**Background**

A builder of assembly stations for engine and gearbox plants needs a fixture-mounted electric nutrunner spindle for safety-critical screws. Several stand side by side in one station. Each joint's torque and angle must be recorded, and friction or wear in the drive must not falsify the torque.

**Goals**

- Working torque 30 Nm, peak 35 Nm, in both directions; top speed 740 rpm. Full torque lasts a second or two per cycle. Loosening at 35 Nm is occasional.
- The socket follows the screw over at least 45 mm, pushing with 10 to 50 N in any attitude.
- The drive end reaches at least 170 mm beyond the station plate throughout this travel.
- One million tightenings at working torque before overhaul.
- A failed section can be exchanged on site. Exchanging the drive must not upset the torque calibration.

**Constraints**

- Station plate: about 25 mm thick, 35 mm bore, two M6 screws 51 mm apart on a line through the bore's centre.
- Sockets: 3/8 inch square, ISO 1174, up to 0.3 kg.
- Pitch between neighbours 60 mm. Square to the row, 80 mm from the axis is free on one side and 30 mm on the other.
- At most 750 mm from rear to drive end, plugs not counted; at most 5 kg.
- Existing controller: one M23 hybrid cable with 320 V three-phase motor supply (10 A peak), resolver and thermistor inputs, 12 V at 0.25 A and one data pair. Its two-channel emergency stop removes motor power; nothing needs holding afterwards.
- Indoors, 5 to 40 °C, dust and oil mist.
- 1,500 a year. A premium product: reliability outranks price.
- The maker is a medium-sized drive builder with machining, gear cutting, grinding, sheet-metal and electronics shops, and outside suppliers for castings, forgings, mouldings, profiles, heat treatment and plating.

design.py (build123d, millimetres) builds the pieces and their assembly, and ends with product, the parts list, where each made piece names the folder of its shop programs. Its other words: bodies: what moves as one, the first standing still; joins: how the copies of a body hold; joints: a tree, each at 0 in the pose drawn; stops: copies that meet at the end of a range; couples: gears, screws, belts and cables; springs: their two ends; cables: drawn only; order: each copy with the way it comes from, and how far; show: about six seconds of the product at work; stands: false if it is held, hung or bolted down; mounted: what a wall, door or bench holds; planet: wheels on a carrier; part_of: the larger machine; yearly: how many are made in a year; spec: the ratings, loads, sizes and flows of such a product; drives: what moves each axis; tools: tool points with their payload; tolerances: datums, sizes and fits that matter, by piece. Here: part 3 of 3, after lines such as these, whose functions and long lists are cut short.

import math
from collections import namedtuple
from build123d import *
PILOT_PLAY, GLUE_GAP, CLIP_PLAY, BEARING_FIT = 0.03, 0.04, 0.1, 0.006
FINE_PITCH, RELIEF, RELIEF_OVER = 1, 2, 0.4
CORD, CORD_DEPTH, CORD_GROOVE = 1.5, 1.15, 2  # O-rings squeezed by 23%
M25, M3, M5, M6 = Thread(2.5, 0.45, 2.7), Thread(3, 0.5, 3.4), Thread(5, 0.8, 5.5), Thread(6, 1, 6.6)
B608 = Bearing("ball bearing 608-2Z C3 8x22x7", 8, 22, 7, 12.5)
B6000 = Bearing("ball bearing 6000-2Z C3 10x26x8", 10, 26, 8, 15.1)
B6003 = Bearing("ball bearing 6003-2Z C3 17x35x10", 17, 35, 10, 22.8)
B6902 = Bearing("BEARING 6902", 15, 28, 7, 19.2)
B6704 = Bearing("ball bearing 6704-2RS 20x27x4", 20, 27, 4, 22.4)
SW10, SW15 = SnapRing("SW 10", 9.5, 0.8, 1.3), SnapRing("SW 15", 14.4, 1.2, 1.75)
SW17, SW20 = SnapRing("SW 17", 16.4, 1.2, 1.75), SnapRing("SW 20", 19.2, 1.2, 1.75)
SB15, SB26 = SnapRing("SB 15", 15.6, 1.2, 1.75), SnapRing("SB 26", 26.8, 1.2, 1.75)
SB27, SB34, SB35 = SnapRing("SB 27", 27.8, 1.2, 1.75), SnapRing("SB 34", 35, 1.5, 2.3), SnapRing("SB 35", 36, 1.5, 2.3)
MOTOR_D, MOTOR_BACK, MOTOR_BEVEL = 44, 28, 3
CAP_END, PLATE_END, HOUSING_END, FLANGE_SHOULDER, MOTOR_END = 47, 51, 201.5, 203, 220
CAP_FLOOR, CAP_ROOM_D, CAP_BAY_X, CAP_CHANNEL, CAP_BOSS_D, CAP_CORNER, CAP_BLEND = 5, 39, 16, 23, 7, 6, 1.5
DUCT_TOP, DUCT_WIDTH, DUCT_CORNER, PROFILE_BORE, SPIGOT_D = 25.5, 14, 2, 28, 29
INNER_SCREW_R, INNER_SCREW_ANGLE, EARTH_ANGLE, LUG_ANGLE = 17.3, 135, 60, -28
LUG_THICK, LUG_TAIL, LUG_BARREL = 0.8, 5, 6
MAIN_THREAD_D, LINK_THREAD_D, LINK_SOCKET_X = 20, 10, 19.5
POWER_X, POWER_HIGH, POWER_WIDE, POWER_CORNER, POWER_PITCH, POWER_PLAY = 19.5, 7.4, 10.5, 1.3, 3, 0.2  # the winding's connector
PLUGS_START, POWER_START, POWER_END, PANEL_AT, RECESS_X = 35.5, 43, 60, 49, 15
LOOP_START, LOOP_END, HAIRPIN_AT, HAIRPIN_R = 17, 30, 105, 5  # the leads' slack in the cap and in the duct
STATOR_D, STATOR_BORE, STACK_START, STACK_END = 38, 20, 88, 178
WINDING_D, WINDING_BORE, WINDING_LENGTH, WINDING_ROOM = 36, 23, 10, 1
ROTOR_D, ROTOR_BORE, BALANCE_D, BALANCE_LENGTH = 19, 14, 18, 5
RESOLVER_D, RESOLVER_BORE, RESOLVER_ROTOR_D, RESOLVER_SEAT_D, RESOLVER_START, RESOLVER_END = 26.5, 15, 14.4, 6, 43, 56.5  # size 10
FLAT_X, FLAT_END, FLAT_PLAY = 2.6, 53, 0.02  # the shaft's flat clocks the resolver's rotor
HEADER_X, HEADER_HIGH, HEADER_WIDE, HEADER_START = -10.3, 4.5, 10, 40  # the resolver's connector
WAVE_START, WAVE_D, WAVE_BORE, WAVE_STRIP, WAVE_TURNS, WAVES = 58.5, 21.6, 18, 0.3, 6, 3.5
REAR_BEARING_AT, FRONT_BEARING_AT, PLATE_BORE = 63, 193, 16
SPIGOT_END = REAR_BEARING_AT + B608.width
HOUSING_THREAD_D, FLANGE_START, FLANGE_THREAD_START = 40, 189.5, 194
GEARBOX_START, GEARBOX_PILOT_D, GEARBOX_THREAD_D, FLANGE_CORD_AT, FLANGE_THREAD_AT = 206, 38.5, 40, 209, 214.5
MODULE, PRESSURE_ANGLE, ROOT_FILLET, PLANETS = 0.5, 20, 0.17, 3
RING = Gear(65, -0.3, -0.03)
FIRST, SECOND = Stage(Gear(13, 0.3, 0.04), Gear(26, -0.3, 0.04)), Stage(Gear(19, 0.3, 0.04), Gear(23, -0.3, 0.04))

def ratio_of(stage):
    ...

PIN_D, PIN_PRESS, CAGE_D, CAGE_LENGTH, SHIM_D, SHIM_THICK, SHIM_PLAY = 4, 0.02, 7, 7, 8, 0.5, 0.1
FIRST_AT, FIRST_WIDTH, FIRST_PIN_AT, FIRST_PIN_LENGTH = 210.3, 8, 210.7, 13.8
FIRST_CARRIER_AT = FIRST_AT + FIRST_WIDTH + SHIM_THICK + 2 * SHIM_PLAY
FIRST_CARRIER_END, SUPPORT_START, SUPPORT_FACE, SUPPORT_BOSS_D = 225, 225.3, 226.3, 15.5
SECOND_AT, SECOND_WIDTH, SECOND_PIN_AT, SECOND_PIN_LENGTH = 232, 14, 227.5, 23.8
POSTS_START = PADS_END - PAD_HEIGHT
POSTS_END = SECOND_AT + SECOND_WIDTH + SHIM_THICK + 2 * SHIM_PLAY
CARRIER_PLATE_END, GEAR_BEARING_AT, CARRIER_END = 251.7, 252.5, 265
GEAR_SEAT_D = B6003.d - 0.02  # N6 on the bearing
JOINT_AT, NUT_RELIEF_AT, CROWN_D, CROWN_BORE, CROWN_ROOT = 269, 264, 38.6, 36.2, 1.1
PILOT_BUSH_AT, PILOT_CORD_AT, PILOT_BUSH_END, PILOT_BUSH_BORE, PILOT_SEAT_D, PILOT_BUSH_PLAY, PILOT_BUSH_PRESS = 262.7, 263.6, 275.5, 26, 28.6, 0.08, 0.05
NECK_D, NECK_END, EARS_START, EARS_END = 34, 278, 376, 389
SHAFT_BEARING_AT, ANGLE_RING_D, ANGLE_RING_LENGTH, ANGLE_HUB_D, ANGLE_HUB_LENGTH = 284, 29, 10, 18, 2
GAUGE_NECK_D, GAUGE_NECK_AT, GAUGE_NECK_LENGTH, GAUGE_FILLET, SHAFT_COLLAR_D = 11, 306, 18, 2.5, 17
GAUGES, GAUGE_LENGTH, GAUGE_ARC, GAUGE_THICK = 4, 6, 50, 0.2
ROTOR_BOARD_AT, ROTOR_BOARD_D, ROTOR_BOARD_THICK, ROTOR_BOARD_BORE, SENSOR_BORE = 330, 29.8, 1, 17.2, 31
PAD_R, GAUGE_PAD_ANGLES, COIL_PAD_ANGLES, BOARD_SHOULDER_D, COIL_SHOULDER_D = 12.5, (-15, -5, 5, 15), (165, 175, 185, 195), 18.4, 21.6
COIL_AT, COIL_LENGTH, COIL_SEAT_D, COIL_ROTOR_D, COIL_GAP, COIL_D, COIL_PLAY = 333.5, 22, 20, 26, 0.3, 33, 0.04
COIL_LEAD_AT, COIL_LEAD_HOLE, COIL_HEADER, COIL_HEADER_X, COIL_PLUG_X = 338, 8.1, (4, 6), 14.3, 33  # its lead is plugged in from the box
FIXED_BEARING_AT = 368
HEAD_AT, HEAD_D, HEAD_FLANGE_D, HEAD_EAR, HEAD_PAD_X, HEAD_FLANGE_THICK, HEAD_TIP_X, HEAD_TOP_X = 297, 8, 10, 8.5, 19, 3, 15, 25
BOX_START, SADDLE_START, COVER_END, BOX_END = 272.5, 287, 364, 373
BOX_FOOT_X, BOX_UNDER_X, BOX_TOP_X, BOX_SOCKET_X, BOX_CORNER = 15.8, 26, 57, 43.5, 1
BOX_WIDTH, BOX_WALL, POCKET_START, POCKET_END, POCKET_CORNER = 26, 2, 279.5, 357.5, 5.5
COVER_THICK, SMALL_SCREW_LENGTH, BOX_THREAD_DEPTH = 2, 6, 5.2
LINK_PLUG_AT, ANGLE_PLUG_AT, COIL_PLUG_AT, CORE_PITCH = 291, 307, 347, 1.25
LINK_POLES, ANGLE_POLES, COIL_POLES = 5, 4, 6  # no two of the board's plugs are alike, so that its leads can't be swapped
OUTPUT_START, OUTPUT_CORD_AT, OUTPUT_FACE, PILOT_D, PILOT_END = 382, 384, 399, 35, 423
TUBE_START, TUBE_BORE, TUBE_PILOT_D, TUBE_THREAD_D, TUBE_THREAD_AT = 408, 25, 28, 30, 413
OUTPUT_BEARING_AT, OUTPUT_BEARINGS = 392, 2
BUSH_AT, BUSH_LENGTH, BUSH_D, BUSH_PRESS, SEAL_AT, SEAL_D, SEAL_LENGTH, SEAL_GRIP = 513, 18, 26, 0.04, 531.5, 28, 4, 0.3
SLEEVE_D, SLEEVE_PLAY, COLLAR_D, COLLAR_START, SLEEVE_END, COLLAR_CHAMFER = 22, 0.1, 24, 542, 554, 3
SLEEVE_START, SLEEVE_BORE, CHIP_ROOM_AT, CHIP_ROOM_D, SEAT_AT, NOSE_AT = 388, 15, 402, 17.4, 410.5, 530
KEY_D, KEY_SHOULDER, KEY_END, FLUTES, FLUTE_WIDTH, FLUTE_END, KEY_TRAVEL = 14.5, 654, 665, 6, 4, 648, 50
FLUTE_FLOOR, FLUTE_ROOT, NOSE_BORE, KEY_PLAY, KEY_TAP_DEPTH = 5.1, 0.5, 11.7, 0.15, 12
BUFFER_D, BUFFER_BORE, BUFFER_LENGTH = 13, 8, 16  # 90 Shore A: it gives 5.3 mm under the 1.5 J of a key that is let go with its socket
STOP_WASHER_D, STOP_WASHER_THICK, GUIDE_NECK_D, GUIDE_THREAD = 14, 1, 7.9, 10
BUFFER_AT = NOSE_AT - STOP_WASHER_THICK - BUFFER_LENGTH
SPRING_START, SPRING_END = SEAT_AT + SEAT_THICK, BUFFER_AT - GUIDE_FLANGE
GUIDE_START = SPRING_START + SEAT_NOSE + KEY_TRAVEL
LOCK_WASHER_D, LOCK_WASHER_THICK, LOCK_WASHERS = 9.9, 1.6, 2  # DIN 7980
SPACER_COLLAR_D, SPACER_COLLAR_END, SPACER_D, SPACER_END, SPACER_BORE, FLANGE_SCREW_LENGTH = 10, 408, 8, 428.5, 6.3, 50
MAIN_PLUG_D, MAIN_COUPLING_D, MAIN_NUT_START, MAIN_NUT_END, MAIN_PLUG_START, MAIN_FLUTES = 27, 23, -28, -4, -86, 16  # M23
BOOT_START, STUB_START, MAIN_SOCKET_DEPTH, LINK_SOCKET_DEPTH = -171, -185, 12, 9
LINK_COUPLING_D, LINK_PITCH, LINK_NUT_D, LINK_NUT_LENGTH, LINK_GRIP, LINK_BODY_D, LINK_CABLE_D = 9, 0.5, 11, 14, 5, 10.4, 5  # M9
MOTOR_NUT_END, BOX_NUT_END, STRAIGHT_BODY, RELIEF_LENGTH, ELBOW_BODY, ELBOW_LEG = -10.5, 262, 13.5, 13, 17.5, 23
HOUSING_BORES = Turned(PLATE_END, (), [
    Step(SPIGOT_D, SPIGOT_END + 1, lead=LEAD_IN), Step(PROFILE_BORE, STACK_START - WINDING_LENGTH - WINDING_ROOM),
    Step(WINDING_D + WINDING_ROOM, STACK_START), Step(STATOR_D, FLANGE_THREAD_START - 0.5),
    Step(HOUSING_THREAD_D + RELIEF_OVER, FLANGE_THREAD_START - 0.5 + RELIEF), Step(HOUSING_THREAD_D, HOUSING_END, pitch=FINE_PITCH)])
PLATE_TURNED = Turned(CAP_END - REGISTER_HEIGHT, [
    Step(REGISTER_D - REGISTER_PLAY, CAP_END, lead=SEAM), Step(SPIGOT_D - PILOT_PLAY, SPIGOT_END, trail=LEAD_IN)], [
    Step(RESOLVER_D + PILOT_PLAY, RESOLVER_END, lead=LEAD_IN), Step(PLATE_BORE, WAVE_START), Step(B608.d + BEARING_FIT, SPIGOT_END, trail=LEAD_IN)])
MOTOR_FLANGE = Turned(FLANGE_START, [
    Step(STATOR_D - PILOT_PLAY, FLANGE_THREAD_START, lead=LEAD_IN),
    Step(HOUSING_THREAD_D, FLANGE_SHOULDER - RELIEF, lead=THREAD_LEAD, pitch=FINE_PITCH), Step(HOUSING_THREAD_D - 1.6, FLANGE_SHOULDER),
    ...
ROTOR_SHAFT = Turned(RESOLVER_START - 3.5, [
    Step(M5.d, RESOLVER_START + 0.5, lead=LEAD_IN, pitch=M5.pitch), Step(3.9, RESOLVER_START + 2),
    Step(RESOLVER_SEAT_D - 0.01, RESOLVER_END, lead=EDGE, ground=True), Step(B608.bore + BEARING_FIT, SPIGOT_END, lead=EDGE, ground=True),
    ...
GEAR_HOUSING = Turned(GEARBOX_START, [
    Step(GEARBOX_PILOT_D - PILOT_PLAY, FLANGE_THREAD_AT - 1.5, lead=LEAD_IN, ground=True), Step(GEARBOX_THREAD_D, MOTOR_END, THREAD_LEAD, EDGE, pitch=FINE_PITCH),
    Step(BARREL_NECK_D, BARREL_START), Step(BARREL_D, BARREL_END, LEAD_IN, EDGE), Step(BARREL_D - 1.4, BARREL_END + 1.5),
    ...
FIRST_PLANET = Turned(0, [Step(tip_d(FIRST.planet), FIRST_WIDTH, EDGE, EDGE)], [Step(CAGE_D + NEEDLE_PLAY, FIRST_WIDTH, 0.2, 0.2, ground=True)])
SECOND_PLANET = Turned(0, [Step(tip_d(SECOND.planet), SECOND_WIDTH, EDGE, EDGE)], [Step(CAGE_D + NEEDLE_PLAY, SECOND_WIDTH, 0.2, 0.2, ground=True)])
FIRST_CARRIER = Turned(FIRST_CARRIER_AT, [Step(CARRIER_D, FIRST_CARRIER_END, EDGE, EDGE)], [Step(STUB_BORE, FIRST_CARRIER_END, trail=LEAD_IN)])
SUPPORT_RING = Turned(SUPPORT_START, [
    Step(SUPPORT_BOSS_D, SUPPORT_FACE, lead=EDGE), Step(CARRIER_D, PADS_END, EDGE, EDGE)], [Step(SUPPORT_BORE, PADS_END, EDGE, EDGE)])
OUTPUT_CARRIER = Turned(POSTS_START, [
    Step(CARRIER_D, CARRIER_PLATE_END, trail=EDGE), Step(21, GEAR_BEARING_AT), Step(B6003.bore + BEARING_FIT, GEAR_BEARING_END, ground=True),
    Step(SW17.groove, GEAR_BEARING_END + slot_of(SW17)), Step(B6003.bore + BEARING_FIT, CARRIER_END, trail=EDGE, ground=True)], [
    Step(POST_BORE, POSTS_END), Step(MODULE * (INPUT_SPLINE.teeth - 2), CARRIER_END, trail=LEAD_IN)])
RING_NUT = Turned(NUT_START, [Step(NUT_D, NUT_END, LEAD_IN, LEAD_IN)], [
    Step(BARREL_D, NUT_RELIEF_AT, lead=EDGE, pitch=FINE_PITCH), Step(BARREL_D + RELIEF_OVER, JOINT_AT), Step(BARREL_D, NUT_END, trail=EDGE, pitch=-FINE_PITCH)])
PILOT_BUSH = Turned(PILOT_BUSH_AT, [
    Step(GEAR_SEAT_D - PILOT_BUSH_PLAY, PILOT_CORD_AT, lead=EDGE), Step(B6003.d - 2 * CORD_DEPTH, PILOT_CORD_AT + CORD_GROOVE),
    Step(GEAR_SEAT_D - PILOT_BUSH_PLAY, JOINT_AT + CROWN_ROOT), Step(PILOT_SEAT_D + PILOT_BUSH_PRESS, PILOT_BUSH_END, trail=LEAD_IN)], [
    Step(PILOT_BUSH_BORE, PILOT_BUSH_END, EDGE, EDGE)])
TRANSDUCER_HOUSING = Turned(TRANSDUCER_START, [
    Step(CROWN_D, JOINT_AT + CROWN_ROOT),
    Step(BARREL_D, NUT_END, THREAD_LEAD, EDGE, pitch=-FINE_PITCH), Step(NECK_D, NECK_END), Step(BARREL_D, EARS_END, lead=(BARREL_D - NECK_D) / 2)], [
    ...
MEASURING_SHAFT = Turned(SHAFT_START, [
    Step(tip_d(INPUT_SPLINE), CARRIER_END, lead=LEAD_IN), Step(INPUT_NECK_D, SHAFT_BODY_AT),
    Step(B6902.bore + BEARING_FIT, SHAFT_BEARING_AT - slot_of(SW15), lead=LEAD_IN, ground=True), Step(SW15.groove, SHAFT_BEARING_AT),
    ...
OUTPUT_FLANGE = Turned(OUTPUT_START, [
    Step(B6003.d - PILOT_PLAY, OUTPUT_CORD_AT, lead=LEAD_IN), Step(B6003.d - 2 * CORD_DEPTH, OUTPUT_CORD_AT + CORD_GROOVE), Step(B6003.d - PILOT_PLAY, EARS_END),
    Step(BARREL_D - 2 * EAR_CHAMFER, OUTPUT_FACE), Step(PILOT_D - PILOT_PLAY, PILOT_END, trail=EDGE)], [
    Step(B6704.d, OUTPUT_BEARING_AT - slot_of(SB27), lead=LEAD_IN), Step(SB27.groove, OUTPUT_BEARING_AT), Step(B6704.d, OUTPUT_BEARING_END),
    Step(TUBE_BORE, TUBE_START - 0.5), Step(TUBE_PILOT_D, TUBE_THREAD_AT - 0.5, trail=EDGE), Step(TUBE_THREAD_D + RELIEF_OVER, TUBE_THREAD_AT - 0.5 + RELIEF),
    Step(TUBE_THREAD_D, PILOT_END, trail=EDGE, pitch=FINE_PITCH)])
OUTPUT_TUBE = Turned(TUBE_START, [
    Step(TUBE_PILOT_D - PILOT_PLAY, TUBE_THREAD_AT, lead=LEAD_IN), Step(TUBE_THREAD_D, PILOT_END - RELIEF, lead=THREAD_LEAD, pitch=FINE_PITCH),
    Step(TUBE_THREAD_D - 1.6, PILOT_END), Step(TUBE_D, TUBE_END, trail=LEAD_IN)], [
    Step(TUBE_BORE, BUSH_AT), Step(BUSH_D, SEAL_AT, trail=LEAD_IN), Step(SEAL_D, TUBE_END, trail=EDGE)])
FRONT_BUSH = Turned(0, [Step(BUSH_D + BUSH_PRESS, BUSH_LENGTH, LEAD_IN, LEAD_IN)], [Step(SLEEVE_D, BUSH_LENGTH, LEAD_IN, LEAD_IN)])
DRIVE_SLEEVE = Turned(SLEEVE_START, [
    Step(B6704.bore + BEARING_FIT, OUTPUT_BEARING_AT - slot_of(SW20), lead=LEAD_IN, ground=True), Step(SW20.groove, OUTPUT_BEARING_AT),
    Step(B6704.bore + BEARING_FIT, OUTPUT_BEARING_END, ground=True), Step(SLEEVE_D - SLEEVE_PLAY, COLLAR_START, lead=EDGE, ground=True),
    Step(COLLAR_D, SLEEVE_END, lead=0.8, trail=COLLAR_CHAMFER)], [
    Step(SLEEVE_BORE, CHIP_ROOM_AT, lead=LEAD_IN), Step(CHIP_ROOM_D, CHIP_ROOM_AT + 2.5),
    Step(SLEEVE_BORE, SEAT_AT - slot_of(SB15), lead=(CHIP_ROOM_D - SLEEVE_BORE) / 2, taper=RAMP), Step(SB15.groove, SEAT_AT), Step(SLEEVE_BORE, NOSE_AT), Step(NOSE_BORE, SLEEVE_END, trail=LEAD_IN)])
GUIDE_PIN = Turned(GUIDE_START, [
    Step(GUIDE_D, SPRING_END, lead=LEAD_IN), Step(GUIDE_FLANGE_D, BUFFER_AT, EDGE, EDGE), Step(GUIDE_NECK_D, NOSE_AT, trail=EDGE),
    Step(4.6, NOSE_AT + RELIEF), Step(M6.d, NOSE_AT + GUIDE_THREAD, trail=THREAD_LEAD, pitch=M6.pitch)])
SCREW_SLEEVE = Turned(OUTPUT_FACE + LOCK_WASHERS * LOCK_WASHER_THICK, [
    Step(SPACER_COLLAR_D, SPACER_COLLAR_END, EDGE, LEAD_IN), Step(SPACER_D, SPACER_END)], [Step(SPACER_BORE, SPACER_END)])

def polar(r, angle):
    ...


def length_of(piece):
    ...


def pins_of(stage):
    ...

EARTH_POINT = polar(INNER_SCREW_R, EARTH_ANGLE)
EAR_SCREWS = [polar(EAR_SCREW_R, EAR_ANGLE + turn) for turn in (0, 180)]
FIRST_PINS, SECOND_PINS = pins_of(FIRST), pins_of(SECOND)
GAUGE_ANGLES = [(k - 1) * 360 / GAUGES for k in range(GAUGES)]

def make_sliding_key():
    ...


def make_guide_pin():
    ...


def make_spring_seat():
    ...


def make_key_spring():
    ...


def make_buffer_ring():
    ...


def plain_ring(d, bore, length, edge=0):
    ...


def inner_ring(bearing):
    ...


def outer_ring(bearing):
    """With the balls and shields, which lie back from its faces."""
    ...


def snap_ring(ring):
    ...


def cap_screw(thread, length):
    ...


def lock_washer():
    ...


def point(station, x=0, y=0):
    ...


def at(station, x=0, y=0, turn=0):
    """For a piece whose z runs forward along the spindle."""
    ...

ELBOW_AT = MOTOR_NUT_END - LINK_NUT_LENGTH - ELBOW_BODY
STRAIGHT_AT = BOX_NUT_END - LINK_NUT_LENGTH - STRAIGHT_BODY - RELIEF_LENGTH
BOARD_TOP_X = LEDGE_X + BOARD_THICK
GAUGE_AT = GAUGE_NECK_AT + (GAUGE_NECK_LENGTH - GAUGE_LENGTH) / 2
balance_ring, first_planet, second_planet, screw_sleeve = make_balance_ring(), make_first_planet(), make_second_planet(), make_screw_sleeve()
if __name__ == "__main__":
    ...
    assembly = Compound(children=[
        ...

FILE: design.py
        *[at(OUTPUT_BEARING_AT + k * B6704.width) * inner_ring(B6704) for k in range(OUTPUT_BEARINGS)],  # Bearing 6704 inner
        *[at(OUTPUT_BEARING_AT + k * B6704.width) * outer_ring(B6704) for k in range(OUTPUT_BEARINGS)],  # Bearing 6704 outer
        at(OUTPUT_BEARING_AT - SB27.thick) * snap_ring(SB27),  # Bore ring 27-1
        at(OUTPUT_BEARING_AT - SW20.thick) * snap_ring(SW20),  # Shaft ring 20-1
        at(NOSE_AT) * make_sliding_key(),  # Sliding key-1
        at(GUIDE_START) * make_guide_pin(),  # Guide pin-1
        at(BUFFER_AT) * make_buffer_ring(),  # Buffer ring-1
        at(NOSE_AT - STOP_WASHER_THICK) * plain_ring(STOP_WASHER_D, BUFFER_BORE, STOP_WASHER_THICK),  # Stop washer-1
        at(SPRING_START) * make_key_spring(),  # Key spring-1
        at(SEAT_AT) * make_spring_seat(),  # Spring seat-1
        at(SEAT_AT - SB15.thick) * snap_ring(SB15),  # Bore ring 15-1
        *[at(OUTPUT_FACE + k * LOCK_WASHER_THICK, *p) * lock_washer() for k in range(LOCK_WASHERS) for p in EAR_SCREWS],  # Lock washer
        *[at(SCREW_SLEEVE.start, *p) * screw_sleeve for p in EAR_SCREWS],  # Screw sleeve
        *[at(SPACER_END, *p) * cap_screw(M6, FLANGE_SCREW_LENGTH) for p in EAR_SCREWS],  # Flange screw
    ])


# ---------------------------------------------------------------- product
FORWARD, REARWARD, OUTWARD, INWARD = [1, 0, 0], [-1, 0, 0], [0, 1, 0], [0, -1, 0]


def copies(name, *numbers):
    return [f"{name}-{n}" for n in numbers]


def thread(male, d, pitch, start, end):
    return {"male": male, "d": d, "pitch": pitch, "from": list(start), "to": list(end)}


def axial_thread(male, d, pitch, z0, z1):
    return thread(male, d, pitch, (0, 0, z0), (0, 0, z1))


def threads_of(piece):
    """The threads that the lathe cuts on a turned piece."""
    return [axial_thread(male, step.d, abs(step.pitch), (steps[k - 1].to if k else piece.start) - piece.start, step.to - piece.start)
            for male, steps in ((True, piece.outside), (False, piece.inside)) for k, step in enumerate(steps) if step.pitch]


def made(name, material, finish, threads=()):
    return {name: {"folder": name.lower().replace(" ", "_"), "material": material, "finish": finish, **({"threads": list(threads)} if threads else {})}}


def bought(name, what, material=None, finish=None, grams=None, **more):
    given = {"bought": what, "material": material, "finish": finish, "grams": grams, **more}
    return {name: {word: value for word, value in given.items() if value is not None}}


def bearing_rings(size, bearing):
    return {**bought(f"Bearing {size} inner", bearing.name, "bearing steel 100Cr6", "steel"), **bought(f"Bearing {size} outer", bearing.name, "bearing steel 100Cr6", "steel")}


def clip(name, ring):
    return bought(name, f"snap ring {ring.name} (circlip)", "spring steel", "blackened steel", flexible=True)


def fits(piece, *rounds, faces=(), holes=()):
    """rounds: diameter, a station on it, band. faces: radius, station, plus or minus. holes: bores that are given by axis and diameter."""
    return {"general": "ISO 2768-mK", "features": [
        *[{"at": [-d / 2, 0, station - piece.start], "size": band, "ra": 0.8} for d, station, band in rounds],
        *[{"at": [-r, 0, station - piece.start], "place": place} for r, station, place in faces], *holes]}


def pin_holes(stage, z, d):
    """The three are reamed in one set-up."""
    return [{"at": [x, y, z], "d": d, "size": "H7", "position": 0.02} for x, y in pins_of(stage)]


def needle_race(blank):
    """A planet's bore, ground after hardening."""
    return [{"at": [0, 0, length_of(blank) / 2], "d": blank.inside[0].d, "size": "JS6", "ra": 0.2}]


def put(names, way=None, travel=0):
    return {"put": [names] if isinstance(names, str) else names, **({"from": way, "travel": travel} if way else {})}


def pair(size, number=1):
    return [f"Bearing {size} inner-{number}", f"Bearing {size} outer-{number}"]


def hinge(name, on, x=0, y=0, station=SECOND_AT):
    return {"name": name, "type": "hinge", "on": on, "moves": name, "at": point(station, x, y), "axis": FORWARD}


def wire(d, finish, *way, body="frame"):
    return {"d": d, "finish": finish, "through": [[body, place, heading] for place, heading in way]}


def service_loop(d, finish, r, station, x, y):
    """From the main socket to a plug or lug, with a whole turn of slack: the cap can be held 50 mm off while they are put on."""
    end_r, end_angle = math.hypot(x, y), math.degrees(math.atan2(y, x))
    radii = [0.6 * r, 0.85 * r, r, r, r, r, r + 0.25 * (end_r - r), r + 0.6 * (end_r - r), end_r]
    stations = [MAIN_SOCKET_DEPTH, *[LOOP_START + (LOOP_END - LOOP_START) * k / 6 for k in range(7)], station]
    places = [point(at, *polar(radius, end_angle + 45 * k)) for k, (at, radius) in enumerate(zip(stations, radii))]
    headings = [[b - a for a, b in zip(before, after)] for before, after in zip(places, places[2:])]
    return wire(d, finish, *zip(places, [FORWARD, *headings, FORWARD]))


def winding_lead(k, d, finish, pin):
    """From the power socket to the winding, by a hairpin in the duct that lets the bearing plate be drawn off."""
    x, end = STATOR_D / 2 + 1 + 1.6 * k, STACK_START - 2 * (k + 1)
    return wire(d, finish, (point(POWER_END, *pin), FORWARD), (point(STACK_START, x, HAIRPIN_R), FORWARD), (point(HAIRPIN_AT, x, HAIRPIN_R), FORWARD),
                (point(HAIRPIN_AT + HAIRPIN_R, x), [0, 0, -1]), (point(HAIRPIN_AT, x, -HAIRPIN_R), REARWARD), (point(end + 10, x, -HAIRPIN_R), REARWARD),
                (point(end, math.sqrt((WINDING_D / 2) ** 2 - HAIRPIN_R ** 2), -HAIRPIN_R), [-1, -1, 0]))


def four_cores(*way, plug=(), poles=4):
    """A flat lead of supply, return and two signals, by stations, distances from the axis and headings. In a plug, each pair takes the two poles at one end."""
    return [wire(0.8, f"{colour} plastic", *[(point(station, x, CORE_PITCH * (k - 1.5)), heading) for station, x, heading in way],
                 *[(point(station, x, CORE_PITCH * (pole - (poles - 1) / 2)), heading) for station, x, heading in plug])
            for k, (pole, colour) in enumerate(zip((0, 1, poles - 2, poles - 1), ("white", "grey", "black", "red")))]


def board_lead(station, x, plug_at, poles):
    """Up through a slot of the amplifier board, and over to its socket."""
    return four_cores((station, x, OUTWARD), (station, BOX_SOCKET_X, OUTWARD), ((station + plug_at) / 2, BOX_SOCKET_X + (plug_at - station) / 2, FORWARD),
                      plug=[(plug_at, BOX_SOCKET_X, INWARD), (plug_at, BOARD_TOP_X, INWARD)], poles=poles)


def gauge_lead(angle, pad):
    """From one corner of the bridge, the tab at that angle, round the neck to its pad on the rotor board."""
    start, turn = GAUGE_AT + GAUGE_LENGTH - 1, math.copysign(90, pad - angle)
    sweep = [(point(start + 3 * k, *polar(PAD_R - 2, angle + (pad - angle) * k / 4)), [1, *polar(abs(pad - angle) / 45, angle + (pad - angle) * k / 4 + turn)]) for k in (1, 2, 3)]
    return wire(0.5, "red plastic", (point(start, *polar(GAUGE_NECK_D / 2 + GAUGE_THICK, angle)), [1, *polar(2, angle)]), *sweep,
                (point(ROTOR_BOARD_AT, *polar(PAD_R, pad)), FORWARD), body="spindle")

def gauge_link(angle):
    """From one gauge's second tab to the next gauge's first: four of them close the bridge, whose neighbouring arms are of opposite hand."""
    ends = (angle + GAUGE_ARC / 4, angle + 360 / GAUGES - GAUGE_ARC / 4)
    return wire(0.3, "red plastic", *[(point(GAUGE_AT + GAUGE_LENGTH - 1, *polar(GAUGE_NECK_D / 2 + 2 * GAUGE_THICK, a)), [0, *polar(1, a + 90)]) for a in ends], body="spindle")


ALUMINIUM, QUENCHED, CASE_STEEL, FREE_CUTTING = "aluminium 6061-T6", "alloy steel 42CrMo4", "case-hardening steel 16MnCr5", "free-cutting steel 11SMnPb30"
BLACK, BLACKENED, NICKEL = "black anodised", "blackened steel", "nickel"
MOTOR_NAME = "frameless brushless servo motor 38 x 90, 320 V, 1.2 Nm, 1.5 Nm peak, 20000 rpm, with thermistor"
RESOLVER_NAME = "frameless resolver size 10, 7 V 10 kHz, D bore, with keyed 6-pole plug"
POWER_NAME = "keyed latching 6-pole connector, 3 mm pitch, 600 V 10 A, panel socket and plug"
COIL_NAME = "two-channel rotary transformer 33 x 22 with plug-in lead, coupling over 0.8: power 68 to 220 uH, 12 V 0.5 W at 125 kHz; data 220 to 220 uH"
MAIN_PLUG_NAME = "M23 hybrid plug 630 V 20 A on the controller's cable"
ANGLED_NAME, STRAIGHT_NAME = "M9 8-pole angled plug, moulded on the link cable", "M9 8-pole straight plug, moulded on the link cable"
LINK_NUT_THREAD = [axial_thread(False, LINK_COUPLING_D, LINK_PITCH, LINK_NUT_LENGTH - LINK_GRIP, LINK_NUT_LENGTH)]
THREE = range(1, PLANETS + 1)
GAUGE_COPIES = [f"{name}-{n}" for n in (1, 2) for name in ("Strain gauge", "Left-hand strain gauge")]
# The three phases and the thermistor pair, and their places in the power connector
POWER_LEADS = [(d, f"{colour} plastic", (POWER_X + POWER_PITCH * row, POWER_PITCH * column))
               for d, colour, row, column in ((1.6, "black", -0.5, 1), (1.6, "brown", 0.5, 1), (1.6, "blue", 0.5, 0), (1.2, "white", 0.5, -1))]
SUNK_SCREW = ("ISO 14581 countersunk hexalobular screw M2.5x6", "bolt steel 23MnB4", BLACKENED)
SUNK_THREAD = [axial_thread(True, M25.d, M25.pitch, -1.1, -SMALL_SCREW_LENGTH)]
RATED_TORQUE, PEAK_TORQUE, TOP_RPM = 30, 35, 740

product = {
    "name": "Electric nutrunner spindle, 35 Nm",
    "yearly": 1500,
    "pieces": {
        **made("Rear cap", ALUMINIUM, BLACK),
        **made("Bearing plate", ALUMINIUM, BLACK),
        **made("Motor housing", "aluminium 6063-T6", BLACK, threads_of(HOUSING_BORES)),
        **made("Duct cover", "aluminium 5052-H32", BLACK),
        **made("Motor flange", "steel C45", BLACKENED, threads_of(MOTOR_FLANGE)),
        **made("Rotor shaft", CASE_STEEL, "steel", threads_of(ROTOR_SHAFT)),
        **made("Balance ring", "brass C360", "brass"),
        **made("Gear housing", QUENCHED, BLACKENED, threads_of(GEAR_HOUSING)),
        **made("End washer", "spring steel", "steel"),
        **made("First planet", CASE_STEEL, "steel"),
        **made("Second planet", CASE_STEEL, "steel"),
        **made("First carrier", QUENCHED, "steel"),
        **made("Second sun", CASE_STEEL, "steel"),
        **made("Output carrier", QUENCHED, "steel"),
        **made("Support ring", QUENCHED, "steel"),
        # The ring nut's front thread and the transducer housing's are left-handed; threads are listed without their hand
        **made("Ring nut", "steel C45", BLACKENED, threads_of(RING_NUT)),
        **made("Transducer housing", "steel C45", BLACKENED, threads_of(TRANSDUCER_HOUSING)),
        **made("Measuring shaft", QUENCHED, "steel"),
        **made("Rotor board", "FR4", "green"),
        **made("Side box", ALUMINIUM, BLACK),
        **made("Box cover", "aluminium 5052-H32", BLACK),
        **made("Box gasket", "foam", "black rubber"),  # closed-cell EPDM
        **made("Amplifier board", "FR4", "green"),
        **made("Output flange", "steel C45", NICKEL, threads_of(OUTPUT_FLANGE)),
        **made("Output tube", "structural steel S355", "zinc steel", threads_of(OUTPUT_TUBE)),
        **made("Front bush", "phosphor bronze", "bronze"),
        **made("Drive sleeve", QUENCHED, BLACKENED),
        **made("Sliding key", QUENCHED, BLACKENED, [axial_thread(False, M6.d, M6.pitch, 0, KEY_TAP_DEPTH)]),
        **made("Guide pin", FREE_CUTTING, "steel", threads_of(GUIDE_PIN)),
        **made("Spring seat", FREE_CUTTING, "steel"),
        **made("Key spring", "spring steel", "steel"),
        **made("Buffer ring", "rubber NBR", "black rubber"),
        **made("Screw sleeve", FREE_CUTTING, "zinc steel"),
        **made("Resolver clamp", ALUMINIUM, "aluminium"),
        **made("Pilot bush", FREE_CUTTING, "steel"),
        **bought("Motor stator", MOTOR_NAME, "electrical steel M270-35A", "copper", 560),
        **bought("Magnet rotor", MOTOR_NAME, "stainless steel 304", "steel", 88),
        **bought("Resolver stator", RESOLVER_NAME, "electrical steel M270-35A", "steel", 34),
        **bought("Resolver rotor", RESOLVER_NAME, "electrical steel M270-35A", "copper", 13),
        **bought("Resolver plug", RESOLVER_NAME, "PA6", "white plastic", 0.4),
        **bought("Power socket", POWER_NAME, "PA6", "black plastic", 2),
        **bought("Power plug", POWER_NAME, "PA6", "black plastic", 1.5),
        **bought("Fixed coil", COIL_NAME, "ferrite", "dark grey plastic", 30),
        **bought("Turning coil", COIL_NAME, "ferrite", "copper", 23),
        **bought("Coil plug", COIL_NAME, "PA6", "white plastic", 0.6),
        **bought("Angle encoder ring", "multipole magnet ring 29 x 15 x 10, 90 poles", "ferrite", "dark grey plastic", 20),
        **bought("Angle encoder head", "magnetic encoder read head, two channels, 5 V", "PBT-GF30", "black plastic", 3),
        **bought("Strain gauge", "foil strain gauge 350 ohm, grid at +45 degrees", "polyimide", "#c8902a plastic", 0.02),
        **bought("Left-hand strain gauge", "foil strain gauge 350 ohm, grid at -45 degrees", "polyimide", "#c8902a plastic", 0.02),
        # Each ball bearing is one bought unit in two pieces; the outer holds the balls and shields
        **bearing_rings(608, B608), **bearing_rings(6000, B6000), **bearing_rings(6003, B6003), **bearing_rings(6902, B6902), **bearing_rings(6704, B6704),
        **clip("Shaft ring 10", SW10), **clip("Shaft ring 15", SW15), **clip("Shaft ring 17", SW17), **clip("Shaft ring 20", SW20),
        **clip("Bore ring 15", SB15), **clip("Bore ring 26", SB26), **clip("Bore ring 27", SB27), **clip("Bore ring 34", SB34), **clip("Bore ring 35", SB35),
        **bought("Wave spring", "crest-to-crest wave spring 21.6 x 18, 9 long, 10 N/mm, for a 608 bearing", "spring steel", "steel", flexible=True),
        **bought("Needle cage", "needle roller bearing cage K4x7x7 TN", "bearing steel 100Cr6", "steel", 0.5),
        **bought("Thrust washer", "DIN 988 shim washer 4x8x0.5, hardened", "spring steel", "steel"),
        **bought("First planet pin", "DIN 5402 needle roller pin 4x13.8 G2", "bearing steel 100Cr6", "steel"),
        **bought("Second planet pin", "DIN 5402 needle roller pin 4x23.8 G2", "bearing steel 100Cr6", "steel"),
        **bought("Flange dowel", "ISO 8734 hardened dowel pin 4x12", "bearing steel 100Cr6", "steel"),
        **bought("Stop washer", "DIN 988 shim washer 8x14x1, hardened", "spring steel", "steel"),
        **bought("O-ring 38", "ORING 38x1.5", "rubber NBR", "black rubber"),
        **bought("O-ring 32", "ORING 32x1.5", "rubber NBR", "black rubber"),
        **bought("Lip seal", "shaft seal G22x28x4", "rubber NBR", "black rubber", 2),
        **bought("Cap screw", "ISO4762 M3x55", finish="zinc steel"),
        **bought("Earth screw", "ISO4762 M3x12", finish="zinc steel"),
        **bought("Clamp screw", "ISO4762 M2.5x14"),  # 0.3 Nm
        **bought("Coil screw", "ISO4026 M3x4"),  # 0.15 Nm
        **bought("Head screw", "ISO4762 M3x6"),
        **bought("Carrier screw with thread lock", "ISO4762 M3x6"),  # 12.9, 2 Nm
        **bought("Saddle screw", "ISO4762 M3x8"),
        **bought("Board screw", "ISO4762 M2.5x6"),
        **bought("Flange screw", "ISO4762 M6x50", finish="zinc steel"),  # 4 Nm on the sleeves; 10 Nm once the station's plate has taken their place
        **bought("Cover screw", *SUNK_SCREW, threads=SUNK_THREAD),
        **bought("Socket screw", *SUNK_SCREW, threads=SUNK_THREAD),
        **bought("Resolver nut", "ISO4035 M5"),
        **bought("Lock washer", "DIN 7980 spring lock washer M6", "spring steel", "zinc steel"),
        **bought("Earth lock washer", "DIN 6798 serrated lock washer M3", "spring steel", "zinc steel"),
        **bought("Safety washer", "serrated safety washer M3, 5.5 x 3.2 x 0.45", "spring steel", "zinc steel"),
        **bought("Earth lug", "ring terminal M3, 1.5 mm2, bent", "copper", "tin", 0.6),
        **bought("Main socket", "M23 hybrid panel socket 630 V 20 A", "brass C360", NICKEL, 40,
                 threads=[axial_thread(True, MAIN_COUPLING_D, FINE_PITCH, 0, 13.5), axial_thread(True, MAIN_THREAD_D, FINE_PITCH, 16, 16 + CAP_FLOOR + 1)]),
        **bought("Main plug", MAIN_PLUG_NAME, "brass C360", "chrome", 130,
                 threads=[axial_thread(False, MAIN_COUPLING_D, FINE_PITCH, MAIN_NUT_END - MAIN_PLUG_START - 12, MAIN_NUT_END - MAIN_PLUG_START)]),
        **bought("Main plug boot", MAIN_PLUG_NAME, "PVC", "black plastic", 40),
        **bought("Motor link socket", "M9 8-pole panel socket with two-hole flange", "brass C360", BLACKENED, 8, threads=[axial_thread(True, LINK_COUPLING_D, LINK_PITCH, 0, LINK_GRIP)]),
        **bought("Box link socket", "M9 8-pole panel socket, long", "brass C360", NICKEL, 10,
                 threads=[axial_thread(True, LINK_COUPLING_D, LINK_PITCH, 0, LINK_GRIP), axial_thread(True, LINK_THREAD_D, FINE_PITCH, BOX_START - BOX_NUT_END + LINK_GRIP, POCKET_START - BOX_NUT_END + LINK_GRIP)]),
        **bought("Angled plug", ANGLED_NAME, "PVC", "black plastic", 5),
        **bought("Angled plug nut", ANGLED_NAME, "brass C360", NICKEL, 5, threads=LINK_NUT_THREAD),
        **bought("Straight plug", STRAIGHT_NAME, "PVC", "black plastic", 4),
        **bought("Straight plug nut", STRAIGHT_NAME, "brass C360", NICKEL, 5, threads=LINK_NUT_THREAD),
    },
    "bodies": {
        "frame": ["Output flange-1"],
        "spindle": ["Output carrier-1", "Support ring-1", *copies("Carrier screw with thread lock", *THREE), *copies("Second planet pin", *THREE), *copies("Thrust washer", *range(4, 10)),
                    *copies("Bearing 6003 inner", 1, 2), *copies("Shaft ring 17", 1, 2), "Measuring shaft-1", "Bearing 6902 inner-1", "Shaft ring 15-1", "Angle encoder ring-1",
                    *GAUGE_COPIES, "Rotor board-1", "Turning coil-1", "Drive sleeve-1", *copies("Bearing 6704 inner", 1, 2), "Shaft ring 20-1",
                    "Spring seat-1", "Bore ring 15-1"],
        "key": ["Sliding key-1", "Guide pin-1", "Buffer ring-1", "Stop washer-1", "Key spring-1"],  # the spring rides on the guide pin
        "first carrier": ["First carrier-1", "Second sun-1", *copies("First planet pin", *THREE), *copies("Thrust washer", *THREE)],
        "rotor": ["Rotor shaft-1", "Magnet rotor-1", *copies("Balance ring", 1, 2), "Bearing 608 inner-1", "Bearing 6000 inner-1", "Shaft ring 10-1", "Resolver rotor-1", "Resolver nut-1"],
        **{f"first planet {n}": [f"First planet-{n}", f"Needle cage-{n}"] for n in THREE},
        **{f"second planet {n}": [f"Second planet-{n}", *copies("Needle cage", n + 3, n + 6)] for n in THREE},
    },
    # Compounds have no piece of their own. Gears, splines and needle cages are greased. Medium thread lock is on the fine threads of motor flange,
    # gear housing, ring nut (50 Nm) and output tube, on the guide pin, the resolver nut, and the clamp, coil and head screws. Flange sealant beds the cap,
    # the bearing plate, the duct cover, the panel sockets and the box's saddle, and a coating covers the gauges and their leads
    # The front bush and the lip seal are greased too, and the tube is packed with grease for 20 mm behind the bush.
    # The stator is bonded with its leads in the duct, and the magnet rotor with a north pole over the shaft's flat.
    # Output carrier and support ring are reamed and marked as a pair; retaining compound bonds the ring's seats and pads to the degreased posts.
    "joins": [
        ["Motor stator-1", "Motor housing-1", "glue"], ["Magnet rotor-1", "Rotor shaft-1", "glue"], ["Power socket-1", "Bearing plate-1", "snap"],
        *[[ring, "Rotor shaft-1", "glue"] for ring in copies("Balance ring", 1, 2)],
        ["Bearing 608 inner-1", "Rotor shaft-1", "press"], ["Bearing 6000 inner-1", "Rotor shaft-1", "press"],
        *[[part, "First carrier-1", "press"] for part in ("Second sun-1", *copies("First planet pin", *THREE))],
        *[[pin, cheek, "press"] for cheek in ("Output carrier-1", "Support ring-1") for pin in copies("Second planet pin", *THREE)],
        ["Support ring-1", "Output carrier-1", "glue"],
        ["Bearing 6003 inner-1", "Output carrier-1", "press"], ["Bearing 6003 outer-1", "Gear housing-1", "press"],
        *[[part, "Transducer housing-1", "press"] for part in ("Pilot bush-1", "Flange dowel-1")],
        *[[ring, "Measuring shaft-1", "press"] for ring in ("Bearing 6003 inner-2", "Bearing 6902 inner-1")],
        *[[part, "Measuring shaft-1", "glue"] for part in (*GAUGE_COPIES, "Rotor board-1", "Turning coil-1", "Angle encoder ring-1")],
        ["Front bush-1", "Output tube-1", "press"],
        ["Lip seal-1", "Output tube-1", "press"],  # its oversize rubber is drawn as fitted
        *[[ring, "Drive sleeve-1", "press"] for ring in copies("Bearing 6704 inner", 1, 2)],
        *[[ring, holder, "snap"] for ring, holder in (
            ("Shaft ring 10-1", "Rotor shaft-1"), ("Bore ring 26-1", "Motor flange-1"), ("Bore ring 34-1", "Gear housing-1"), ("Shaft ring 17-1", "Output carrier-1"),
            ("Shaft ring 15-1", "Measuring shaft-1"), ("Shaft ring 17-2", "Measuring shaft-1"), ("Bore ring 35-1", "Transducer housing-1"),
            ("Bore ring 27-1", "Output flange-1"), ("Shaft ring 20-1", "Drive sleeve-1"), ("Bore ring 15-1", "Drive sleeve-1"))],
    ],
    "joints": [
        hinge("spindle", "frame", station=FIXED_BEARING_AT),
        {"name": "key", "type": "slide", "on": "spindle", "moves": "key", "at": point(NOSE_AT), "axis": REARWARD, "range": [0, KEY_TRAVEL]},
        hinge("first carrier", "frame", station=FIRST_CARRIER_AT),
        hinge("rotor", "frame", station=FRONT_BEARING_AT),
        *[hinge(f"first planet {n}", "first carrier", *p, FIRST_AT + FIRST_WIDTH / 2) for n, p in zip(THREE, FIRST_PINS)],
        *[hinge(f"second planet {n}", "spindle", *p, SECOND_AT + SECOND_WIDTH / 2) for n, p in zip(THREE, SECOND_PINS)],
    ],
    "stops": [{"joint": "key", "at": 0, "between": ["Stop washer-1", "Drive sleeve-1"]}, {"joint": "key", "at": KEY_TRAVEL, "between": ["Guide pin-1", "Spring seat-1"]}],
    "couples": [
        *[{"follows": f"second planet {n}", "drive": "spindle", "ratio": -RING.teeth / SECOND.planet.teeth, "between": [f"Second planet-{n}", "Gear housing-1"], "planet": True} for n in THREE],
        {"follows": "first carrier", "drive": "spindle", "ratio": ratio_of(SECOND), "between": ["Second sun-1", "Second planet-1"], "planet": True},
        *[{"follows": f"first planet {n}", "drive": "first carrier", "ratio": -RING.teeth / FIRST.planet.teeth, "between": [f"First planet-{n}", "Gear housing-1"], "planet": True} for n in THREE],
        {"follows": "rotor", "drive": "first carrier", "ratio": ratio_of(FIRST), "between": ["Rotor shaft-1", "First planet-1"], "planet": True},
    ],
    "springs": [{"copy": "Key spring-1", "from": ["spindle", point(SPRING_START)], "to": ["key", point(SPRING_END)]}],
    # Rated is the working torque at a nutrunner's duty, a second or two in each cycle; the thermistor guards against more
    "drives": [{"joint": "spindle", "by": ["Motor stator-1", "Magnet rotor-1"], "rated": RATED_TORQUE, "peak": PEAK_TORQUE, "speed": TOP_RPM * 6, "brake": False}],
    "tools": [{"on": "Sliding key-1", "at": point(KEY_END), "payload_kg": 0.3}],
    # Supply: all comes from the tightening controller, in its own cabinet, through the M23 hybrid plug.
    #   Motor: three phases from the controller's 320 V inverter, 10 A peak, on three 0.75 mm2 leads, through the power plug and socket.
    #   Earth: its lug lies on the bearing plate, under a screw of its own that is threaded into the motor housing. The cap's four screws
    #   are threaded into the housing too, and the box's two into the transducer housing, all on serrated washers. These seats and all
    #   threads are masked in anodising; the steel modules are bonded by their threads.
    #   Thermistor pair: main socket, power plug and socket, winding. Resolver pairs (7 V, 10 kHz): main socket to the resolver's plug.
    #   12 V, 0.25 A and the RS-485 pair: main socket, motor link socket, link cable, box socket, J1 (5 poles) of the amplifier board.
    #   5 V, 90 mA at most, from the amplifier board's regulator: its logic, and the angle encoder's head on J2 (4 poles).
    #   Coil drive, 12 V at 125 kHz: J3 (6 poles) to the fixed coil's power winding; the turning coil feeds the rotor board, whose 3.3 V excites the four gauges.
    #   Torque: 10,000 readings a second at 250 kbit/s, from the rotor board through the coils' data windings to J3.
    #   The emergency stop is the controller's: two channels take the inverter's supply away. The motor has no brake.
    # The thermistor pair and the resolver's six leads are each drawn as one sleeved bundle, and the box's leads without their board plugs
    "cables": [
        wire(LINK_CABLE_D, "black rubber", (point(ELBOW_AT, LINK_SOCKET_X + ELBOW_LEG), OUTWARD), (point(-23, 65, -2), [1, 0.3, 0]), (point(0, 67, -3), [1, -0.04, 0]),
             (point(61, 59, -4), [1, -0.2, 0]), (point(151, 42, -3), [1, -0.1, 0]), (point(189, 40.5, -2), FORWARD), (point(STRAIGHT_AT, BOX_SOCKET_X), FORWARD)),
        *[service_loop(d, finish, 7.6 + 1.6 * k, PLUGS_START, *pin) for k, (d, finish, pin) in enumerate(POWER_LEADS)],
        *[winding_lead(k, *lead) for k, lead in enumerate(POWER_LEADS)],
        service_loop(1.6, "green plastic", 12, PLATE_TURNED.start - LUG_BARREL, *[a + b for a, b in zip(EARTH_POINT, polar(LUG_TAIL, LUG_ANGLE))]),
        service_loop(2.5, "grey plastic", 10, PLUGS_START, HEADER_X, 0),
        *four_cores((MAIN_SOCKET_DEPTH, 3, FORWARD), (MAIN_SOCKET_DEPTH + 3, 11.5, OUTWARD), (MAIN_SOCKET_DEPTH, LINK_SOCKET_X, REARWARD), (LINK_SOCKET_DEPTH, LINK_SOCKET_X, REARWARD)),
        *four_cores((BOX_START + LINK_SOCKET_DEPTH, BOX_SOCKET_X, FORWARD), plug=[(LINK_PLUG_AT, BOARD_TOP_X, INWARD)], poles=LINK_POLES),
        *board_lead(HEAD_AT, HEAD_TOP_X, ANGLE_PLUG_AT, ANGLE_POLES), *board_lead(COIL_LEAD_AT, COIL_PLUG_X, COIL_PLUG_AT, COIL_POLES),
        *[gauge_lead(angle - GAUGE_ARC / 4, pad) for angle, pad in zip(GAUGE_ANGLES, GAUGE_PAD_ANGLES)],
        *[gauge_link(angle) for angle in GAUGE_ANGLES],
        *[wire(0.5, "red plastic", (point(COIL_AT, *polar(PAD_R, pad)), REARWARD), (point(ROTOR_BOARD_AT + ROTOR_BOARD_THICK, *polar(PAD_R, pad)), REARWARD), body="spindle")
          for pad in COIL_PAD_ANGLES],
    ],
    "order": [
        {"group": "rotor", "steps": [put("Rotor shaft-1"), put("Balance ring-1", FORWARD, 140), put("Magnet rotor-1", FORWARD, 135), put("Balance ring-2", FORWARD, 45)]},
        {"group": "flange", "steps": [
            put("Motor flange-1"), put(pair(6000), REARWARD, 15), put("Bore ring 26-1", REARWARD, 6), put("@rotor", REARWARD, 35),
            put("Shaft ring 10-1", FORWARD, 22), put("O-ring 38-1", FORWARD, 15)]},
        {"group": "cap", "steps": [put("Rear cap-1"), put("Main socket-1", REARWARD, 15), put("Motor link socket-1", REARWARD, 12), put(copies("Socket screw", 1, 2), REARWARD, 22)]},
        {"group": "plate", "steps": [put("Bearing plate-1"), put("Power socket-1", FORWARD, 30)]},
        {"group": "first stage", "steps": [
            put("First carrier-1"), put("Second sun-1", FORWARD, 8), put(copies("First planet pin", *THREE), REARWARD, 8), put(copies("Thrust washer", *THREE), REARWARD, 10),
            put(copies("Needle cage", *THREE), REARWARD, 10), put(copies("First planet", *THREE), REARWARD, 10)]},
        {"group": "second stage", "steps": [
            put("Output carrier-1"), put(copies("Second planet pin", *THREE), REARWARD, 22), put(copies("Thrust washer", 7, 8, 9), REARWARD, 22),
            put(copies("Needle cage", 7, 8, 9), REARWARD, 22), put(copies("Needle cage", 4, 5, 6), REARWARD, 15), put(copies("Second planet", *THREE), REARWARD, 22),
            put(copies("Thrust washer", 4, 5, 6), REARWARD, 8), put("Support ring-1", REARWARD, 8), put(copies("Carrier screw with thread lock", *THREE), REARWARD, 15)]},
        {"group": "gearbox", "steps": [
            put("Gear housing-1"), put(pair(6003), FORWARD, 20), put("@second stage", REARWARD, 62), put("Shaft ring 17-1", FORWARD, 10),
            put("@first stage", REARWARD, 45), put("End washer-1", REARWARD, 6), put("Bore ring 34-1", REARWARD, 6)]},
        {"group": "measuring shaft", "steps": [
            put("Measuring shaft-1"), *[put(gauge, [0, *polar(1, angle)], 10) for gauge, angle in zip(GAUGE_COPIES, GAUGE_ANGLES)],
            put("Rotor board-1", REARWARD, 82), put("Turning coil-1", FORWARD, 70), put("Angle encoder ring-1", REARWARD, 50),
            put(pair(6902), REARWARD, 40), put("Shaft ring 15-1", REARWARD, 35)]},
        {"group": "transducer", "steps": [
            put("Transducer housing-1"), put("Pilot bush-1", REARWARD, 9), put("Flange dowel-1", FORWARD, 9), put("@measuring shaft", FORWARD, 145),
            put("Fixed coil-1", FORWARD, 70), put("Coil screw-1", OUTWARD, 8), put(pair(6003, 2), FORWARD, 36), put("Bore ring 35-1", FORWARD, 26), put("Shaft ring 17-2", FORWARD, 26),
            put("O-ring 32-1", REARWARD, 14), put("Angle encoder head-1", OUTWARD, 8), put("Head screw-1", OUTWARD, 10), put("Side box-1", OUTWARD, 15),
            put(copies("Safety washer", 5, 6), OUTWARD, 35), put(copies("Saddle screw", 1, 2), OUTWARD, 45), put("Coil plug-1", OUTWARD, 45),
            put("Amplifier board-1", OUTWARD, 25), put(copies("Board screw", 1, 2, 3, 4), OUTWARD, 30),
            put("Box link socket-1", REARWARD, 32), put("Box gasket-1", OUTWARD, 5), put("Box cover-1", OUTWARD, 5), put(copies("Cover screw", 3, 4, 5, 6), OUTWARD, 8)]},
        {"group": "tube", "steps": [put("Output tube-1"), put("Front bush-1", FORWARD, 25), put("Lip seal-1", FORWARD, 8)]},
        {"group": "guide", "steps": [put("Guide pin-1"), put("Buffer ring-1", FORWARD, 30), put("Stop washer-1", FORWARD, 14)]},
        {"group": "sleeve", "steps": [
            put("Drive sleeve-1"), put("Sliding key-1", FORWARD, 26), put("@guide", REARWARD, 155), put("Key spring-1", REARWARD, 140),
            put("Spring seat-1", REARWARD, 30), put("Bore ring 15-1", REARWARD, 25)]},
        {"group": "output", "steps": [
            put("Output flange-1"), put(pair(6704, 2), REARWARD, 20), put(pair(6704, 1), REARWARD, 16), put("Bore ring 27-1", REARWARD, 12), put("@tube", FORWARD, 18),
            put("@sleeve", FORWARD, 150), put("Shaft ring 20-1", REARWARD, 12), put("O-ring 32-2", REARWARD, 6)]},
        put("Motor housing-1"), put("Motor stator-1", FORWARD, 126), put("Duct cover-1", FORWARD, 5), put(copies("Cover screw", 1, 2), FORWARD, 8), put("@flange", FORWARD, 168),
        put(pair(608), REARWARD, 33), put("Wave spring-1", REARWARD, 26), put("@plate", REARWARD, 33),
        put("Earth lug-1", REARWARD, 8), put("Earth lock washer-1", REARWARD, 8), put("Earth screw-1", REARWARD, 20),
        put("Resolver stator-1", REARWARD, 22), put("Resolver rotor-1", REARWARD, 22), put("Resolver nut-1", REARWARD, 6),
        put("Resolver clamp-1", REARWARD, 8), put(copies("Clamp screw", 1, 2), REARWARD, 16), put(["Resolver plug-1", "Power plug-1"], REARWARD, 20),

        put("@cap", REARWARD, 16), put(copies("Safety washer", 1, 2, 3, 4), REARWARD, 20), put(copies("Cap screw", 1, 2, 3, 4), REARWARD, 75),
        # The ring nut is only started on the gearbox; it goes home as it draws the transducer in
        put("@gearbox", FORWARD, 16), put("Ring nut-1", FORWARD, 16), put("@transducer", FORWARD, 25), put("@output", FORWARD, 22),
        put(copies("Lock washer", 1, 2), FORWARD, 5), put(copies("Lock washer", 3, 4), FORWARD, 5), put(copies("Screw sleeve", 1, 2), FORWARD, 5), put(copies("Flange screw", 1, 2), FORWARD, 52),
        put(["Straight plug-1", "Straight plug nut-1"], REARWARD, 7), put(["Angled plug-1", "Angled plug nut-1"], REARWARD, 7), put(["Main plug-1", "Main plug boot-1"], REARWARD, 14),
    ],
    "show": [{"move": {"key": 40}, "seconds": 1}, {"move": {"spindle": 1080, "key": 12}, "seconds": 2.5, "steady": True},
             {"move": {"spindle": 1170}, "seconds": 1.2}, {"move": {"spindle": 1160}, "seconds": 0.4}, {"move": {"key": 0}, "seconds": 0.9}],
    "stands": False,
    "mounted": ["Output flange-1"],
    "part_of": "tightening station",
    # Seats are drawn at the middle of their fit, so JS and js hold them there. The faces set the rear bearing's preload and the resolver's place.
    "tolerances": {
        "Motor housing": fits(HOUSING_BORES, (SPIGOT_D, SPIGOT_END - 2, "H7"), (STATOR_D, FLANGE_START + 2, "H7"), faces=[(MOTOR_D / 2 - 1, HOUSING_END, 0.1)]),
        "Motor flange": fits(MOTOR_FLANGE, (B6000.d, FRONT_BEARING_AT + 2, "H7"), (STATOR_D - PILOT_PLAY, FLANGE_START + 2, "js7"), (GEARBOX_PILOT_D, GEARBOX_START + 1, "H7"),
                             faces=[(MOTOR_D / 2 - 1, FLANGE_SHOULDER, 0.05), (B6000.d / 2 - 1, FRONT_BEARING_AT + B6000.width, 0.05)]),
        "Bearing plate": fits(PLATE_TURNED, (B608.d + BEARING_FIT, REAR_BEARING_AT + 2, "H7"), (SPIGOT_D - PILOT_PLAY, SPIGOT_END - 2, "js7"), (RESOLVER_D + PILOT_PLAY, PLATE_END, "H7"),
                              faces=[(B608.d / 2 - 1, WAVE_START, 0.05), (B608.d / 2, RESOLVER_END, 0.05)]),
        "Rotor shaft": fits(ROTOR_SHAFT, (RESOLVER_SEAT_D - 0.01, FLAT_END, "js6"), (B608.bore + BEARING_FIT, REAR_BEARING_AT + 2, "js5"), (ROTOR_BORE - GLUE_GAP, STACK_END, "js7"),
                            (B6000.bore + BEARING_FIT, FRONT_BEARING_AT + 2, "js5"),
                            faces=[(RESOLVER_SEAT_D / 2 + 0.4, RESOLVER_END, 0.1), (B608.bore / 2 + 0.6, SPIGOT_END, 0.1), (B6000.bore / 2 + 1, FRONT_BEARING_AT, 0.1)]),
        "Gear housing": fits(GEAR_HOUSING, (GEAR_SEAT_D, GEAR_BEARING_AT + 2, "JS6"), (GEARBOX_PILOT_D - PILOT_PLAY, GEARBOX_START + 2, "js6")),
        "First planet": fits(FIRST_PLANET, holes=needle_race(FIRST_PLANET)),
        "Second planet": fits(SECOND_PLANET, holes=needle_race(SECOND_PLANET)),
        "First carrier": fits(FIRST_CARRIER, holes=pin_holes(FIRST, 2, PIN_D - PIN_PRESS)),
        "Output carrier": fits(OUTPUT_CARRIER, (B6003.bore + BEARING_FIT, GEAR_BEARING_AT + 2, "js5"), holes=pin_holes(SECOND, POSTS_END + 2 - POSTS_START, PIN_D - PIN_PRESS)),
        "Support ring": fits(SUPPORT_RING, holes=pin_holes(SECOND, POSTS_START - SUPPORT_START, PIN_D - PIN_PRESS)),
        "together": [["Output carrier", "Support ring"]],
        "Pilot bush": fits(PILOT_BUSH, (GEAR_SEAT_D - PILOT_BUSH_PLAY, JOINT_AT, "js8"), (B6003.d - 2 * CORD_DEPTH, PILOT_CORD_AT + 1, "h9"), (PILOT_SEAT_D + PILOT_BUSH_PRESS, PILOT_BUSH_END - 2, "js7")),
        "Transducer housing": fits(TRANSDUCER_HOUSING, (PILOT_SEAT_D, PILOT_BUSH_END - 2, "H7"), (B6902.d + BEARING_FIT, SHAFT_BEARING_AT + 2, "H7"), (COIL_D + COIL_PLAY, COIL_AT + 2, "H8"),
                                   (B6003.d, FIXED_BEARING_AT + 2, "H7"), (B6003.d, EARS_END - 2, "H7")),
        "Measuring shaft": fits(MEASURING_SHAFT, (B6902.bore + BEARING_FIT, SHAFT_BEARING_AT + 2, "js5"), (COIL_SEAT_D - GLUE_GAP, COIL_AT + 2, "js8"),
                                (B6003.bore + BEARING_FIT, FIXED_BEARING_AT + 2, "js5")),
        "Output flange": fits(OUTPUT_FLANGE, (B6704.d, OUTPUT_BEARING_AT + 2, "H7"), (B6003.d - PILOT_PLAY, EARS_END - 1, "js7"), (B6003.d - 2 * CORD_DEPTH, OUTPUT_CORD_AT + 1, "h9"),
                              (TUBE_PILOT_D, TUBE_START + 2, "H7"), (PILOT_D - PILOT_PLAY, OUTPUT_FACE + 5, "js7")),
        "Output tube": fits(OUTPUT_TUBE, (TUBE_PILOT_D - PILOT_PLAY, TUBE_START + 2, "js7"), (BUSH_D, BUSH_AT + 2, "H7"), (SEAL_D, SEAL_AT + 2, "H8")),
        "Front bush": fits(FRONT_BUSH, (BUSH_D + BUSH_PRESS, BUSH_LENGTH / 2, "js7"), (SLEEVE_D, BUSH_LENGTH / 2, "H7")),
        "Drive sleeve": fits(DRIVE_SLEEVE, (B6704.bore + BEARING_FIT, OUTPUT_BEARING_AT + 2, "js5"), (SLEEVE_D - SLEEVE_PLAY, BUSH_AT + 2, "js7")),
    },
    "spec": {"grams": 3900, "loads": [{"joint": "spindle", "newton_metres": PEAK_TORQUE}]},
}
